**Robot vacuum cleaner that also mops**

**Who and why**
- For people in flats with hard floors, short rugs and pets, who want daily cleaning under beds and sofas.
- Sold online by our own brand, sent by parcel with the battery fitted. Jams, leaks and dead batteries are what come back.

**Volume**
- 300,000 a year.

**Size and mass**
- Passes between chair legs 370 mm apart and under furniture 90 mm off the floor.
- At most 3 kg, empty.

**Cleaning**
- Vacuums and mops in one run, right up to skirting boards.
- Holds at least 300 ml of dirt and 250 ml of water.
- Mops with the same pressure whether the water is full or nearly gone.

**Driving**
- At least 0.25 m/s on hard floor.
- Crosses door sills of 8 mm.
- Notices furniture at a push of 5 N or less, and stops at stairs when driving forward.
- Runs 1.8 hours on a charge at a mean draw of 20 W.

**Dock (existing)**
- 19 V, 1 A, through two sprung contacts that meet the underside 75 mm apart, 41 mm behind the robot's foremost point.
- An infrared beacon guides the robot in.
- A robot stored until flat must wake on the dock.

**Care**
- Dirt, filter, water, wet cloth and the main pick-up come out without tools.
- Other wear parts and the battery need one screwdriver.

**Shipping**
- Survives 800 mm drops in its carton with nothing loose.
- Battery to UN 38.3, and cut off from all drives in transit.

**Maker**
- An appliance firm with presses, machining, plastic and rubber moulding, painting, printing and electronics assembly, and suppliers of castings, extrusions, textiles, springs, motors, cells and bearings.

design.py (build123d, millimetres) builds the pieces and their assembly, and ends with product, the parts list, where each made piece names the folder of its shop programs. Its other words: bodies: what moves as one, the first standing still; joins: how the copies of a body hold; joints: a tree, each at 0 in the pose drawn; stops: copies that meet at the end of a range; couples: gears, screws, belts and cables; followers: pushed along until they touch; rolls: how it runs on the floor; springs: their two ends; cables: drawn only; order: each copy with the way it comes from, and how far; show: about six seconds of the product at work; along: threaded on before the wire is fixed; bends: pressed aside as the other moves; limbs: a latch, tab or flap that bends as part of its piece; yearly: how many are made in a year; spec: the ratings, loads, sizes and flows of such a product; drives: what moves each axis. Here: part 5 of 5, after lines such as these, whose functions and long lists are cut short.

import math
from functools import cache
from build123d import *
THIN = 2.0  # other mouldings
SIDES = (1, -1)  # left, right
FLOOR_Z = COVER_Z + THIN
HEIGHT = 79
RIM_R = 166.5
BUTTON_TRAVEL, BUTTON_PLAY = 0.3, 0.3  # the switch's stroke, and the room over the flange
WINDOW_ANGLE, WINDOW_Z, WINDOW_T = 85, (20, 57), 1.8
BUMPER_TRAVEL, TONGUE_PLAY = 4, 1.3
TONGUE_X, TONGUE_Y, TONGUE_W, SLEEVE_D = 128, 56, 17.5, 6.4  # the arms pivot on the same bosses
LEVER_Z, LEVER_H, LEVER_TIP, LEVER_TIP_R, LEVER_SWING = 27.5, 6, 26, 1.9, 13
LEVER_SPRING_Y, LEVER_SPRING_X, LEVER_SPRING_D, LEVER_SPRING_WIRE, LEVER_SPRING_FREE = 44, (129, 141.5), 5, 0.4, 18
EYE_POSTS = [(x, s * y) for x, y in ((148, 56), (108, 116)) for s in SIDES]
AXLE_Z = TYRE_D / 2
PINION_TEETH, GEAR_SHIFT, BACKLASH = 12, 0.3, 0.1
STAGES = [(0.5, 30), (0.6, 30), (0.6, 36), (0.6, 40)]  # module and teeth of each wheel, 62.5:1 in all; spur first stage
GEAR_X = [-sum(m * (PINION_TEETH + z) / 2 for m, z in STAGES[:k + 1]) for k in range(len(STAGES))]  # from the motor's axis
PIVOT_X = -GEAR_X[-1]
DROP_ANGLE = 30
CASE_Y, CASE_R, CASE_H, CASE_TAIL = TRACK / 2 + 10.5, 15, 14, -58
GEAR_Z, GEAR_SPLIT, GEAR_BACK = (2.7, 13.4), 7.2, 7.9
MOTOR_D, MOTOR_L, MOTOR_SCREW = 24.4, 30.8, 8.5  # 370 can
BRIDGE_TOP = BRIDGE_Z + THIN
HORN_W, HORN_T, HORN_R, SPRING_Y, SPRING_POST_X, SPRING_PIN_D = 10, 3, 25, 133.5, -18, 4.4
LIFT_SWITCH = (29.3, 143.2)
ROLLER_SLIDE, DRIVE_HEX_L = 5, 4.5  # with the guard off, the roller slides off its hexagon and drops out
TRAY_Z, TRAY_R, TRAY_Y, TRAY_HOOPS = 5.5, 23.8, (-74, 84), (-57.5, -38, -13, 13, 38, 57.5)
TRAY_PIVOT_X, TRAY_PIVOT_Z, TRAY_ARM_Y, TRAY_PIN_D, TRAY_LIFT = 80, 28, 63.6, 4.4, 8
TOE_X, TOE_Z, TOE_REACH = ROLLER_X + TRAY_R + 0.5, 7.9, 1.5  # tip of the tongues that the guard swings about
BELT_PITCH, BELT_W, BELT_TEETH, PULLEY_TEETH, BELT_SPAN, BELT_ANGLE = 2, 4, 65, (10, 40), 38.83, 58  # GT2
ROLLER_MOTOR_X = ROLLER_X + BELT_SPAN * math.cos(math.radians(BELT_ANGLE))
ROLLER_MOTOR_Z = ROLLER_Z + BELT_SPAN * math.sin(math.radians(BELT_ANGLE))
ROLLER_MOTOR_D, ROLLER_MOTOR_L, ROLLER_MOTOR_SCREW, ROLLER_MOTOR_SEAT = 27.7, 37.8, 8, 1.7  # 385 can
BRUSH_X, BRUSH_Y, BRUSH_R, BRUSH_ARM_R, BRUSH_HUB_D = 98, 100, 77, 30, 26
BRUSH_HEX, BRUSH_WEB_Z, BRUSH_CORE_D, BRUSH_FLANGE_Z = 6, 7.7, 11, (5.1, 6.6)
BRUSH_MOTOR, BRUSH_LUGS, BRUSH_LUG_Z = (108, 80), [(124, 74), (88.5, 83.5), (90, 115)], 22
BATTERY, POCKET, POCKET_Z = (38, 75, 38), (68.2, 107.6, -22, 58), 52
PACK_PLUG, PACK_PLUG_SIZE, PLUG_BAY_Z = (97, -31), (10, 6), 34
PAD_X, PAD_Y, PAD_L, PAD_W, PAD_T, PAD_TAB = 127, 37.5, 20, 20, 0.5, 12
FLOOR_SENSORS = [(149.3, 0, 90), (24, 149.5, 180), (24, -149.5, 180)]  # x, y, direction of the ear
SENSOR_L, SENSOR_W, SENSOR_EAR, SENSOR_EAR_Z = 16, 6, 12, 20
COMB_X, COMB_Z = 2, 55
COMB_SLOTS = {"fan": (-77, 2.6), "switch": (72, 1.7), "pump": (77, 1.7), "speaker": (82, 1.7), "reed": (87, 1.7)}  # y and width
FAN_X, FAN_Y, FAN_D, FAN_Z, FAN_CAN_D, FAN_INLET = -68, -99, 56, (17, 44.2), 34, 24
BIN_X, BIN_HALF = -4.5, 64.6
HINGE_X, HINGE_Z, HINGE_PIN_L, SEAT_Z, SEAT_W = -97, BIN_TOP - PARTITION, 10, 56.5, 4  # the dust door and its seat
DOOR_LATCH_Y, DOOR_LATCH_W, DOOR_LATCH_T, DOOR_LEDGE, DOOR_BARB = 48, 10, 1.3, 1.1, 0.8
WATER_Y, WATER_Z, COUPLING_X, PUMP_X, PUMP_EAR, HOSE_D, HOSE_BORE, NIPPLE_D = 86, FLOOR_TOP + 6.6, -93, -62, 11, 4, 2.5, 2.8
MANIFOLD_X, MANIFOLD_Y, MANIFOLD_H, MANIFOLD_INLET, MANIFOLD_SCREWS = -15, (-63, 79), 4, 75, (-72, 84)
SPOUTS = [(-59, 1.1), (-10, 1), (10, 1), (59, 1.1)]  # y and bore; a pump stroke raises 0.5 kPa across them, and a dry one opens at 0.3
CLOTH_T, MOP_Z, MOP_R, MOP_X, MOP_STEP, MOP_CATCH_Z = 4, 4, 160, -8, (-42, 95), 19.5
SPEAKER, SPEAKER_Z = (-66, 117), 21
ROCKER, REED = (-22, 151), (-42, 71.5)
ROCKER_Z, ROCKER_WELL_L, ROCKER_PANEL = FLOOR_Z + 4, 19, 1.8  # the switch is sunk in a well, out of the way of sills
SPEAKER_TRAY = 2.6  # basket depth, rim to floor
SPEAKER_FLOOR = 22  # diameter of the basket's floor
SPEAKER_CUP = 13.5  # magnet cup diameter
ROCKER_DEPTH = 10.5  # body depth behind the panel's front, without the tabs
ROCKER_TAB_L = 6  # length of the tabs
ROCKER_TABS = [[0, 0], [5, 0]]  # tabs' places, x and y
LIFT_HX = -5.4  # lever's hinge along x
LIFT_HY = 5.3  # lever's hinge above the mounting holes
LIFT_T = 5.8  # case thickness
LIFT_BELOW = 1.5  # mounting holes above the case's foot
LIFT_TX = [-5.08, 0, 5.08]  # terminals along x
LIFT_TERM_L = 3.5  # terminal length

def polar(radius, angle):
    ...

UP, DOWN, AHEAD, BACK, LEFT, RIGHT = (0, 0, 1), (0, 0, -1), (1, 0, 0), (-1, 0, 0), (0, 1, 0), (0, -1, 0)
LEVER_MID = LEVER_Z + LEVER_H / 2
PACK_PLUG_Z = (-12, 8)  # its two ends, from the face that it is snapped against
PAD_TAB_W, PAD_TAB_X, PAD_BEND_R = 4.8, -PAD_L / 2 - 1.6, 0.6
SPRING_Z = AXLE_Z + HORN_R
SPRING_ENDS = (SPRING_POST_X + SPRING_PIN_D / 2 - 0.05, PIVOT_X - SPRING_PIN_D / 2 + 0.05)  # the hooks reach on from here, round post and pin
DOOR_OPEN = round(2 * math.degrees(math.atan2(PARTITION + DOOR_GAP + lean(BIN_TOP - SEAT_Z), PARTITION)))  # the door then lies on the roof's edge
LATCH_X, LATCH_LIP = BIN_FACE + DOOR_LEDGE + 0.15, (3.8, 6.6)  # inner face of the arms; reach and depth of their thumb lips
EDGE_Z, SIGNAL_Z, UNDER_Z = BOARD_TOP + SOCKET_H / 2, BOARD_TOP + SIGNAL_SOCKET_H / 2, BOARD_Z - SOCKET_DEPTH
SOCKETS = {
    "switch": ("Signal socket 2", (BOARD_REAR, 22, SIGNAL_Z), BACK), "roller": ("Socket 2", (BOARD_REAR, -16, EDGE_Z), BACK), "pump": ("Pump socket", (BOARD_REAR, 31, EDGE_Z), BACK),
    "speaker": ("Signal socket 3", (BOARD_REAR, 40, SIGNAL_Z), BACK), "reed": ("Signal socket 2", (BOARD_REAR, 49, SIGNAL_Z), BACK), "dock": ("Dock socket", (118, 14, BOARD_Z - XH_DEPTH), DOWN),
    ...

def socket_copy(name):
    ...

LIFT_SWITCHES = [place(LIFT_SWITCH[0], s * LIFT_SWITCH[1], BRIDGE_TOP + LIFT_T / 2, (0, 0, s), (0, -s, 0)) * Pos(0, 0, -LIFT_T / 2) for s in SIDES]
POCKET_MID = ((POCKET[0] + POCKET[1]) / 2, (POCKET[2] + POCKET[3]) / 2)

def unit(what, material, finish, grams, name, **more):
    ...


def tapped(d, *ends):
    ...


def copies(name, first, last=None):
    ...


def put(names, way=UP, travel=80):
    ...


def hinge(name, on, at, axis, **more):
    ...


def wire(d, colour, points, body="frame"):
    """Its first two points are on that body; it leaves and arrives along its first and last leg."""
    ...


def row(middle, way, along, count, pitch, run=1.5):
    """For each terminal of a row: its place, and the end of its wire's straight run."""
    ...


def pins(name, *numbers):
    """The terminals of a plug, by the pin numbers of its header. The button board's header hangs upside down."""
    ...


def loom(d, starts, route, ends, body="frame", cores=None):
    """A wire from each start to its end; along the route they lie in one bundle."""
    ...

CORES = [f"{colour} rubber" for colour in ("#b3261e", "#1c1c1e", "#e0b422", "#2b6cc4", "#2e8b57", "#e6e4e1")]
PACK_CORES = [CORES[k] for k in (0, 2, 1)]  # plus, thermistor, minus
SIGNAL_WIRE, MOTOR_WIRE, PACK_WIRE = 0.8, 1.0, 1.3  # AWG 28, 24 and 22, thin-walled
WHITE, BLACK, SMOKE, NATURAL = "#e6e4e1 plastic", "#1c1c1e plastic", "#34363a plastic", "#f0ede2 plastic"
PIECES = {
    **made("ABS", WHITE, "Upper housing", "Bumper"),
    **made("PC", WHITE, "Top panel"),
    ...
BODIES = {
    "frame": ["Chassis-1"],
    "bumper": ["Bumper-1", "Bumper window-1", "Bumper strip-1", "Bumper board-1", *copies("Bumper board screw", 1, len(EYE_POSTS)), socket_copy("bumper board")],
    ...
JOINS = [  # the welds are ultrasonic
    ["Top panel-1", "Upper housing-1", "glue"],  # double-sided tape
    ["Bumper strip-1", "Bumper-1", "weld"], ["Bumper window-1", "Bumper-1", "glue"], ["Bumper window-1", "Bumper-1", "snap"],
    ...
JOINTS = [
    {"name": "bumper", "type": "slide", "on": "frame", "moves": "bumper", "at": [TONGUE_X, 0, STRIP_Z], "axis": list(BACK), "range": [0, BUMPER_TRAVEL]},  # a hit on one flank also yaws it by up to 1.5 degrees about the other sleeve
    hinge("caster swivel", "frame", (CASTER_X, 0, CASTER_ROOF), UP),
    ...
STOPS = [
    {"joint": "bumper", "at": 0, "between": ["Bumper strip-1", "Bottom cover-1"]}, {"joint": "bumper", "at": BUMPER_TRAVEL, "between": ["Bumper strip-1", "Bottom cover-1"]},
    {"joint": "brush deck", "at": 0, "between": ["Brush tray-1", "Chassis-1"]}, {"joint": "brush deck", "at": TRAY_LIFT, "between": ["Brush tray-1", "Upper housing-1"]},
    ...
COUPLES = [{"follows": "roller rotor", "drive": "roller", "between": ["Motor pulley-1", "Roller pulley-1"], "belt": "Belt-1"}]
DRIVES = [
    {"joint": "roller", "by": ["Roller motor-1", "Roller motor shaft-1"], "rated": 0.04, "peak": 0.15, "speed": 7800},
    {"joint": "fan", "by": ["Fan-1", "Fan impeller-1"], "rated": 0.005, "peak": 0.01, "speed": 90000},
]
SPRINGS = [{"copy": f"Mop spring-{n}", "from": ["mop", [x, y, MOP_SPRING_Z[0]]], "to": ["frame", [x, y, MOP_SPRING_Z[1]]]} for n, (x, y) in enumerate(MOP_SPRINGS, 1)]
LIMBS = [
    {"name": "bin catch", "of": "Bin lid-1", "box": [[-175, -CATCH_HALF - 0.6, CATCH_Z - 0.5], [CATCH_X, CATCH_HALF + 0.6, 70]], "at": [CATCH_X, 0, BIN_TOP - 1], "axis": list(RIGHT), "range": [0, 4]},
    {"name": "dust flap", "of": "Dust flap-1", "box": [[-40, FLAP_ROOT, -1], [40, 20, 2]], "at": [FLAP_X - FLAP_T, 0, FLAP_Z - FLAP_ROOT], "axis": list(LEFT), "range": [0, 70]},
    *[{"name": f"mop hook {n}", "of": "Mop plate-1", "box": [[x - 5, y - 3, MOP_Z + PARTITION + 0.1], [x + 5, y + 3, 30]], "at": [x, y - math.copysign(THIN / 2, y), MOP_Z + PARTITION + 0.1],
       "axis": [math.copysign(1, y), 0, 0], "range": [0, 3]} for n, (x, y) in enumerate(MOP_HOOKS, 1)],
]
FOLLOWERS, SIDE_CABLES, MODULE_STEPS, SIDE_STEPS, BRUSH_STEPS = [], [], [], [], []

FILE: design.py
for n, (s, side) in enumerate(zip(SIDES, ("left", "right")), 1):
    own = lambda name, each=1: copies(name, each * (n - 1) + 1, each * n)
    title, outboard, inboard = side.title(), (0, s, 0), (0, -s, 0)
    case, cover, bridge, lever = f"Gearbox case-{n}", f"{title} gearbox cover-1", f"{title} wheel bridge-1", f"{title} bumper arm-1"
    drive, post, hub = f"{title} brush drive-1", f"{title} brush post-1", f"Side brush hub-{n}"
    arm, wheel, brush, bumper_arm_name, switch = (f"{side} {name}" for name in ("suspension", "wheel", "side brush", "bumper arm", "lift switch"))
    train = [(f"{side} rotor", f"Motor pinion-{n}"), *[(f"{side} {rank} gear", f"{rank.title()} gear-{n}") for rank in ("first", "second", "third")], (wheel, f"Output gear-{n}")]
    gear_motor = f"side brush gear motor, {side} hand, 12 V, 40:1, 150 rpm"

    PIECES |= unit(gear_motor, "PA6", "#55575b plastic", 52, drive[:-2]) | unit(gear_motor, "acetal (POM)", NATURAL, 2, post[:-2], threads=tapped(2.5, ([0, 0, BRUSH_WEB_Z], [0, 0, BRUSH_WEB_Z + 7])))
    BODIES |= {name: [gear] for name, gear in train}
    BODIES[train[0][0]] += own("Wheel motor shaft")
    BODIES[wheel] += own("Wheel bearing inner") + own("Wheel hub") + own("Tyre") + own("Wheel screw")
    BODIES |= {arm: [case, cover, *own("Gearbox screw", 4), *own("Horn screw"), *own("Wheel motor"), *own("Wheel motor screw", 2), *own("Gear pin", 3), *own("Wheel bearing outer")],
               brush: [post, hub, *own("Side brush core"), *own("Brush tuft", 3), *own("Side brush screw")], bumper_arm_name: [lever], switch: own("Lift switch lever")}
    JOINS += [[f"Motor pinion-{n}", f"Wheel motor shaft-{n}", "press"], [f"Wheel bearing outer-{n}", case, "press"], [f"Wheel bearing inner-{n}", f"Output gear-{n}", "press"],
              [f"Tyre-{n}", f"Wheel hub-{n}", "overmould"],
              *[[pin, case, "press"] for pin in own("Gear pin", 3)], *[[hub, insert, "overmould"] for insert in own("Side brush core") + own("Brush tuft", 3)]]
    JOINTS += [hinge(arm, "frame", (PIVOT_X, s * CASE_Y, AXLE_Z), RIGHT, range=[0, DROP_ANGLE], lifted=True, holds_by="load"),  # the robot's weight keeps it up against its spring
               *[hinge(name, arm, (PIVOT_X + x, s * (CASE_Y + GEAR_SPLIT), AXLE_Z), LEFT) for (name, _), x in zip(train, [0] + GEAR_X)],
               hinge(brush, "frame", (BRUSH_X, s * BRUSH_Y, FLOOR_Z), (0, 0, -s)),
               hinge(bumper_arm_name, "frame", (TONGUE_X, s * TONGUE_Y, LEVER_MID), (0, 0, s), range=[0, LEVER_SWING]),
               hinge(switch, "frame", (LIFT_SWITCHES[n - 1] * Pos(LIFT_HX, LIFT_HY, LIFT_T / 2)).position, (0, 0, -s), range=[0, 10.5])]
    STOPS += [{"joint": arm, "at": angle, "between": [cover, bridge]} for angle in (0, DROP_ANGLE)]
    COUPLES += [{"follows": a, "drive": b, "ratio": -teeth / PINION_TEETH, "between": [small, large]} for (a, small), (b, large), (_, teeth) in zip(train, train[1:], STAGES)][::-1]
    FOLLOWERS += [{"joint": bumper_arm_name, "between": [lever, "Bumper-1"], "toward": -1}, {"joint": switch, "between": [f"Lift switch lever-{n}", cover], "toward": -1}]
    SPRINGS += [{"copy": f"Wheel spring-{n}", "from": ["frame", [SPRING_ENDS[0], s * SPRING_Y, SPRING_Z]], "to": [arm, [SPRING_ENDS[1], s * SPRING_Y, SPRING_Z]]},
                {"copy": f"Bumper spring-{n}", "from": [bumper_arm_name, [LEVER_SPRING_X[0], s * LEVER_SPRING_Y, LEVER_MID]], "to": ["frame", [LEVER_SPRING_X[1], s * LEVER_SPRING_Y, LEVER_MID]]}]
    LIMBS += [{"name": f"{side} door latch", "of": "Dust door-1", "box": [[BIN_X, s * DOOR_LATCH_Y - 6, 35], [10, s * DOOR_LATCH_Y + 6, HINGE_Z - 0.1]],
               "at": [LATCH_X + DOOR_LATCH_T / 2, s * DOOR_LATCH_Y, HINGE_Z], "axis": list(RIGHT), "range": [0, 6]}]
    DRIVES += [{"joint": wheel, "by": [f"Wheel motor-{n}", f"Wheel motor shaft-{n}"], "rated": 0.12, "peak": 0.4, "speed": 480},
               {"joint": brush, "by": [drive, post], "rated": 0.03, "peak": 0.1, "speed": 900}]

    mirrored = lambda *points: [(x, s * y, z) for x, y, z in points]
    tab = (PAD_X + PAD_TAB_X - PAD_T / 2, PAD_Y, FLOOR_Z - PAD_T + PAD_TAB)
    SIDE_CABLES += [
        *loom(MOTOR_WIRE, row((PIVOT_X + 11, s * (CASE_Y - MOTOR_L - 2.8), AXLE_Z), AHEAD, (0, 0, -s), 5, 1.1, 1), mirrored((71, 92.5, 44), (70, 95, 54), (76, 101, 61), (87, 99, 62), (92, 86, 62), (92, 76, 62)),
              pins(f"{side} wheel", 1, 2, 3, 4, 6), arm),  # motor, motor, 3.3 V, count, ground
        *loom(SIGNAL_WIRE, row((LIFT_SWITCH[0] - LIFT_BELOW - LIFT_TERM_L, s * (LIFT_SWITCH[1] + LIFT_TX[2] / 2), BRIDGE_TOP + LIFT_T / 2), BACK, outboard, 2, LIFT_TX[2], 1),
              mirrored((16.5, 146.5, 59), (22, 150, 63), (40, 149, 62.5), (58, 143, 61), (72, 131, 60), (90, 106, 62), *([(92, 91, 65), (87, 79, 64)] if s > 0 else [(96, 86, 62)])),
              pins(f"{side} wheel", 5, 6)),  # lift, ground
        *loom(SIGNAL_WIRE, row((*FLOOR_SENSORS[n][:2], SENSOR_EAR_Z + 4), UP, RIGHT, 4, 1.25), mirrored((33, 149.5, 33), (48, 148.5, 33), (62, 145.5, 32), (73, 135, 31), (83, 123, 34), (93, 112, 48), (110, 94, 59), (116, 76, 62)),
              pins(f"{side} floor")),
        *loom(MOTOR_WIRE, row((BRUSH_MOTOR[0] - 3, s * (BRUSH_MOTOR[1] + 7), 49), UP, (-s, 0, 0), 2, 5, 3), mirrored((105, 79, 61.5)), pins(f"{side} brush")),
        wire(MOTOR_WIRE, CORES[2 - n], [*mirrored(tab, (*tab[:2], 27), (114, 45, 33), (115, 53, 41), (118, 48, 48), (121, 38, 44)),
                                        *([(120, 26, 38), (118, 17, 41)] if s > 0 else [(117, -24, 36), (114, -6, 35), (116, 9, 39)]), *pins("dock")[2 - n][::-1]]),  # the right pad is plus
    ]
    MODULE_STEPS += [
        {"group": f"{side} tyred wheel", "steps": [put(own("Wheel hub")), put(own("Tyre"), outboard, 30)]},
        {"group": f"{side} module", "steps": [
            put(case), put(own("Wheel bearing outer") + own("Wheel bearing inner"), outboard, 25), put(own("Gear pin", 3), outboard, 25),
            put(own("Wheel motor") + own("Wheel motor shaft"), inboard, 40), put(own("Wheel motor screw", 2), outboard, 25), put(own("Motor pinion"), outboard, 20),
            put(own("First gear") + own("Third gear"), outboard, 20), put(own("Second gear"), outboard, 20), put(own("Output gear"), outboard, 35),
            put(cover, outboard, 20), put(own("Gearbox screw", 4), outboard, 15), put(own("Horn screw"), inboard, 15), put(f"@{side} tyred wheel", inboard, 35), put(own("Wheel screw"), inboard, 15)]},
        {"group": f"{side} brush", "steps": [put(own("Side brush core") + own("Brush tuft", 3)), put(hub)]},
    ]
    SIDE_STEPS += [put(f"@{side} module"), put(bridge), put(own("Bridge screw", 3)), put(own("Lift switch") + own("Lift switch lever") + own("Lift switch terminals")), put(own("Switch screw")),
                   put(own("Wheel spring")), put(own("Spring screw")), put([drive, post]), put(own("Brush drive screw", 3)), put(lever), put(own("Arm screw")), put(own("Bumper spring"))]
    BRUSH_STEPS += [put(f"@{side} brush", DOWN, 20), put(own("Side brush screw"), DOWN, 20)]

MAIN_SOCKETS = [name for name in SOCKETS if not name.endswith("board")]
ORDER = [
    *MODULE_STEPS,
    {"group": "roller", "steps": [put("Roller core-1"), *[put(f"Bristle row-{k + 1}", (polar(1, 120 * k + 60)[0], 0, -polar(1, 120 * k + 60)[1]), 30) for k in range(3)],
                                  put(["Roller bearing outer-1", "Roller bearing inner-1"], LEFT, 15), put("Roller end block-1", LEFT, 15)]},
    {"group": "belt cover", "steps": [put("Belt cover-1"), put(["Pulley bearing outer-1", "Pulley bearing inner-1"], LEFT, 20)]},
    {"group": "guard", "steps": [put("Brush guard-1"), put("Guard lip-1", DOWN, 10)]},
    {"group": "deck", "steps": [
        put("Brush tray-1"), put("Pulley bush-1", RIGHT, 15), {"put": ["Roller motor-1", "Roller motor shaft-1"], "path": [[0, 14, 0], [0, 0, 40]]}, put(copies("Roller motor screw", 1, 2), RIGHT, 20),
        put("Roller pulley-1", RIGHT, 25), put("Motor pulley-1", RIGHT, 20), {"put": ["Belt-1"], "in_place": "wound"}, put("@belt cover", RIGHT, 20), put(copies("Belt cover screw", 1, 3), RIGHT, 15)]},
    {"group": "caster", "steps": [put("Caster fork-1"), put("Caster stem-1", DOWN, 40), put("Caster roller-1", DOWN, 25), put("Caster axle-1", LEFT, 30)]},
    {"group": "manifold", "steps": [put("Manifold-1"), put("Manifold cover-1", UP, 10)]},
    {"group": "duct", "steps": [put("Fan duct-1"), put("Fan gasket-1", DOWN, 10), put("Duct gasket-1", BACK, 10)]},
    {"group": "main board", "steps": [put("Main board-1"), put([socket_copy(name) for name in MAIN_SOCKETS if SOCKETS[name][2] != DOWN], UP, 10),
                                      put([socket_copy(name) for name in MAIN_SOCKETS if SOCKETS[name][2] == DOWN] + copies("Optical gate", 1, 2), DOWN, 10)]},
    {"group": "button board", "steps": [put("Button board-1"), put(["Tact switch-1", "Tact plunger-1"], UP, 10), put(socket_copy("button board"), DOWN, 10)]},
    {"group": "housing", "steps": [put("Upper housing-1"), put("@button board", DOWN), put(copies("Button board screw", 1, 2), DOWN)]},
    {"group": "bumper board", "steps": [put("Bumper board-1"), put(socket_copy("bumper board"), UP, 10)]},
    {"group": "bumper", "steps": [put("Bumper-1"), put("Bumper strip-1", DOWN, 20), put("Bumper window-1", AHEAD, 180),
                                  {"put": ["@bumper board"], "path": [[0, 0, -6], [-180, 0, 0]]}, put(copies("Bumper board screw", 1, len(EYE_POSTS)), DOWN, 40)]},
    {"group": "filter", "steps": [put("Filter frame-1"), put("Filter foam-1", UP, 20), put("Pleated filter-1", UP, 20)]},
    {"group": "bin", "steps": [put("Bin tub-1"), put("Bin magnet-1"), put("Tank valve-1", AHEAD, 15), put("Dust flap-1", UP, 30), put("Bin deck-1", UP, 30), put("Filter gasket-1", UP, 20),
                               put("Bin lid-1", UP, 30), put("Lid gasket-1", UP, 20), put("Filler plug-1", UP, 20), put("@filter", UP, 20),
                               put("Dust door-1", UP, 30), put("Hinge pin-1", LEFT, 15), put("Hinge pin-2", RIGHT, 15)]},
    {"group": "mop", "steps": [put("Mop plate-1"), put("Mop cloth-1", DOWN, 10), put(copies("Mop spring", 1, 2), UP, 10)]},
    put("Chassis-1"), put(copies("Floor sensor", 1, 3) + ["Reed switch-1", "Speaker-1", "Speaker cone-1", "Speaker gasket-1", "Speaker terminals-1"]), put(copies("Sensor screw", 1, 4) + copies("Speaker screw", 1, 2)),
    put(copies("Charging pad", 1, 2), DOWN, 20), put("Battery plug-1"), put("Tail roller-1", DOWN, 20), put("Tail axle-1", LEFT, 30),
    put(["Main switch-1", "Main switch rocker-1"], DOWN, 25), put("@manifold"), put(copies("Manifold screw", 1, 2)), put(["Water coupling-1", "Water pump-1"]), put(copies("Pump screw", 1, 3)),
    {"put": ["Inlet hose-1", "Outlet hose-1"], "in_place": "threaded"},
    put("@caster", DOWN, 40), put("Stem clip-1", BACK, 10), put("@deck"), put(copies("Pivot screw", 1, 2)), {"put": ["Throat gasket-1"], "in_place": "threaded"}, *SIDE_STEPS,
    put("Fan mount-1"), put(["Fan-1", "Fan impeller-1"]), put("@duct"), put(copies("Duct screw", 1, 2)), put("@main board"), put(copies("Board screw", 1, 4)),
    put("@housing"), put(copies("Housing screw", 1, 6), DOWN), put("@bumper", AHEAD, 180),
    put("Bottom cover-1", DOWN, 25), put(copies("Cover screw", 1, 6) + copies("Sleeve screw", 1, 2), DOWN, 25),
    put("Battery pad-1", DOWN, 60), put("Battery-1", DOWN, 60), put("Battery door-1", DOWN, 20), put(copies("Cover screw", 7, 8), DOWN, 25),
    {"put": ["@roller"], "path": [[0, ROLLER_SLIDE, 0], [0, 0, -50]]},
    {"put": ["@guard"], "turn": {"at": [TOE_X, 0, TOE_Z], "axis": list(RIGHT), "angle": 12}, "path": [[TOE_REACH, 0, 0], [0, 0, -35]]}, *BRUSH_STEPS,
    put(["Button-1", "Light pipe-1"], UP, 25), put("Button ring-1", UP, 10), put("Top panel-1", UP, 15), put("@bin", BACK, 180), put("@mop", DOWN, 20),
]

# Rails: VBAT 14.4 V, 3 A from the pack through the 3 A fuse and the transistor that the main switch turns on; DOCK 19 V, 1 A from the pads to the charger,
# which holds 16.8 V by itself, gives 0.63 A at the controller's word, and starts a flat robot with 0.25 A;
# 5 V, 1 A from a step-down converter for pump and speaker; 3.3 V, 0.5 A for controller, radio, gyroscope, sensors, and the bumper and button boards.
# Wheel motors: a DRV8870 each, limited to 0.5 A, with encoder and lift switch on the six-pin wheel plug. Roller, side brushes, pump: low-side MOSFETs, two-pin plugs and a three-pin one for the 5 V pump;
# the roller and each side brush have a shunt, by which the controller stops them when they jam. The 12 V motors are pulsed down from the pack's voltage.
# Fan: its own driver, with supply, PWM and speed signal on a five-pin plug. Floor sensors: four-pin plugs to the controller's analogue inputs. Pack and pads: XH plugs of three and two pins.
# Small signal plugs: two pins for reed switch and main switch, three for the speaker, four for the button board, six for the bumper board, whose gates sit under the main board.
# There is no stop button: the main switch cuts the pack off from all drives.
# Service loops: the leads of pads, pack socket and front floor sensor are plugged with the main board held 40 above its posts, the button's with the housing held 100 above the chassis,
# the bumper's with the bumper 80 ahead, and the pack's in the bay behind the battery door.
COMB = {name: [(COMB_X - 4, y, COMB_Z), (COMB_X, y, COMB_Z), (COMB_X + 4, y, COMB_Z)] for name, (y, _) in COMB_SLOTS.items()}
ROLLER_TABS = [Vector(ROLLER_MOTOR_X + u, TRAY_Y[0] + ROLLER_MOTOR_SEAT + ROLLER_MOTOR_L + 4, ROLLER_MOTOR_Z + v) for u, v in (polar(9.2, BELT_ANGLE - s * 90) for s in SIDES)]
CABLES = [
    *SIDE_CABLES,
    *loom(PACK_WIRE, row((PACK_PLUG[0] - 4, POCKET_MID[1] - BATTERY[1] / 2, 25), RIGHT, AHEAD, 3, 1.6, 3), [(90.5, -28, 22), (91, -35, 18), (98, -36, 15.5), (103, -31, 15), (99, -28, 17)],
          row((*PACK_PLUG, PLUG_BAY_Z + THIN + PACK_PLUG_Z[0]), DOWN, AHEAD, 3, 2.5), cores=PACK_CORES),
    *loom(PACK_WIRE, row((*PACK_PLUG, PLUG_BAY_Z + THIN + PACK_PLUG_Z[1]), UP, AHEAD, 3, 2.5), [(93, -31, 52), (84, -32, 51), (81, -36, 44), (88, -39.5, 39.5), (101, -39.5, 39.5), (107, -35, 42)], pins("battery"), cores=PACK_CORES),
    *loom(MOTOR_WIRE, [(tab, tab + Vector(0, 1, 2)) for tab in ROLLER_TABS], [(63, -24, 61), (70, -17, 62)], pins("roller"), "brush deck"),
    *loom(MOTOR_WIRE, row((FAN_X + 24.2, FAN_Y + 14, 36), (*polar(1, 30), 0), DOWN, 4, 1.2, 3), [(-28, -80, 42), (-12, -78, 52), *COMB["fan"], (20, -70, 57), (26, -55, 58), (34, -24, 56), (50, -7, 55), (66, -2, 58)], pins("fan", 1, 2, 3, 4)),
    *loom(SIGNAL_WIRE, pins("button board"), [(39, -4, 64), (30, -14, 64), (21, -6, 64), (21, 26, 64), (30, 40, 64), (42, 34, 63.5), (50, 20, 62), (60, 11, 61), (70, 10, SIGNAL_Z)], pins("button")),
    *loom(SIGNAL_WIRE, row((ROCKER[0] + ROCKER_TABS[1][0] / 2, ROCKER[1], ROCKER_Z + ROCKER_DEPTH + ROCKER_TAB_L), UP, BACK, 2, ROCKER_TABS[1][0], 4),
          [(*ROCKER, 46), (-27, 146, 57), (-32, 132, 60), (-36, 108, 59), (-28, 86, 59), (-13, 73, 57), *COMB["switch"], (18, 66, 57), (23, 52, 58), (28, 34, 57), (46, 22, 55), (66, 22, 58)], pins("switch")),
    *loom(SIGNAL_WIRE, row((PUMP_X, WATER_Y, WATER_Z + 5.8), UP, BACK, 2, 3, 4), [(-52, 86, 44), (-25, 79, 52), *COMB["pump"], (40, 64, 55), (53, 50, 55), (60, 36, 57), (69, 32, 60.5)], pins("pump", 1, 2)),
    *loom(SIGNAL_WIRE, row((SPEAKER[0], SPEAKER[1] - (SPEAKER_FLOOR + SPEAKER_CUP) / 4, SPEAKER_Z + SPEAKER_TRAY + 1.3), UP, BACK, 2, SPEAKER_CUP / 5, 5),
          [(-56, 101, 44), (-28, 86, 53), *COMB["speaker"], (42, 68, 55), (56, 55, 55), (63, 44, 58), (71, 40, 61)], pins("speaker", 1, 3)),
    *loom(SIGNAL_WIRE, row((REED[0] - 12, REED[1], SENSOR_EAR_Z + 4), UP, BACK, 2, 2, 8), [(-45, 75, 46), (-22, 83, 56), *COMB["reed"], (44, 72, 57), (60, 60, 58), (66, 52, 60.5), (72, 49, SIGNAL_Z)], pins("reed")),
    *loom(SIGNAL_WIRE, row((*FLOOR_SENSORS[0][:2], SENSOR_EAR_Z + 4), UP, LEFT, 4, 1.25), [(145, 4, 33), (139, 10, 41), (135, 3, 48), (133, -9, 42), (127, -14, 37), (121, -14, 41)], pins("front floor")),
    *loom(SIGNAL_WIRE, pins("bumper board"), [(152, 20, 56), (152, 4, 54), (150, -20, 53), (147, -38, 53), (146, -44, 57), (148, -38, 61), (152, -22, 61.5), (153, -8, SIGNAL_Z)], pins("bumper"), "bumper"),
]

product = {
    "name": "Slim vacuuming and mopping robot",
    "yearly": 300000,
    "pieces": PIECES,
    "bodies": BODIES,
    "joins": JOINS,
    "joints": JOINTS,
    "stops": STOPS,
    "couples": COUPLES,
    "followers": FOLLOWERS,
    "springs": SPRINGS,
    "drives": DRIVES,
    "limbs": LIMBS,
    "bends": [["Throat gasket-1", "Brush tray-1"], ["Throat gasket-1", "Bin tub-1"], *[["Duct gasket-1", f"Bin {part}-1"] for part in ("deck", "lid")],
              *[[bristles, row] for bristles in copies("Brush tuft", 1, 6) for row in copies("Bristle row", 1, 3)]],
    "rolls": {"along": list(AHEAD), "wheels": [["left wheel", "Tyre-1"], ["right wheel", "Tyre-2"], ["caster roller", "Caster roller-1"]]},
    "cables": CABLES,
    "order": ORDER,
    "show": [
        {"move": {"button": BUTTON_TRAVEL}, "seconds": 0.3},
        {"move": {"button": 0}, "light": True, "seconds": 0.3},
        {"move": {"roll": 400, "left side brush": 1440, "right side brush": 1440, "roller": 5400, "fan": -14400}, "seconds": 2, "steady": True},
        {"move": {"roll": 404, "bumper": BUMPER_TRAVEL, "brush deck": TRAY_LIFT, "left side brush": 1620, "right side brush": 1620, "roller": 6120, "fan": -16200}, "seconds": 0.4},
        {"move": {"roll": 100, "bumper": 0, "brush deck": 0, "caster swivel": 180, "left side brush": 2880, "right side brush": 2880, "roller": 10800, "fan": -28800}, "seconds": 1.6},
        {"move": {"bin catch": 4}, "seconds": 0.3},
        {"move": {"bin": 175}, "seconds": 1},
        {"move": {"left door latch": 6, "right door latch": 6}, "seconds": 0.2},
        {"move": {"dust door": DOOR_OPEN}, "seconds": 0.7},
    ],
    "spec": {
        "size": [335, 335, HEIGHT], "grams": 3000, "volts": 14.4, "watts": 20, "run_hours": 1.8,
        "loads": [{"on": "Bumper window-1", "newtons": 23, "way": list(BACK), "at": [RIM_R + WINDOW_T, 0, AXLE_Z]}],  # both wheels stalled against a wall
        "flows": [{"of": "water", "bar": 0.1, "in": [COUPLING_X - 10, WATER_Y, WATER_Z], "out": [MANIFOLD_X, y, MOP_Z + 4], "bore": 0.8} for y, _ in SPOUTS],
    },
}
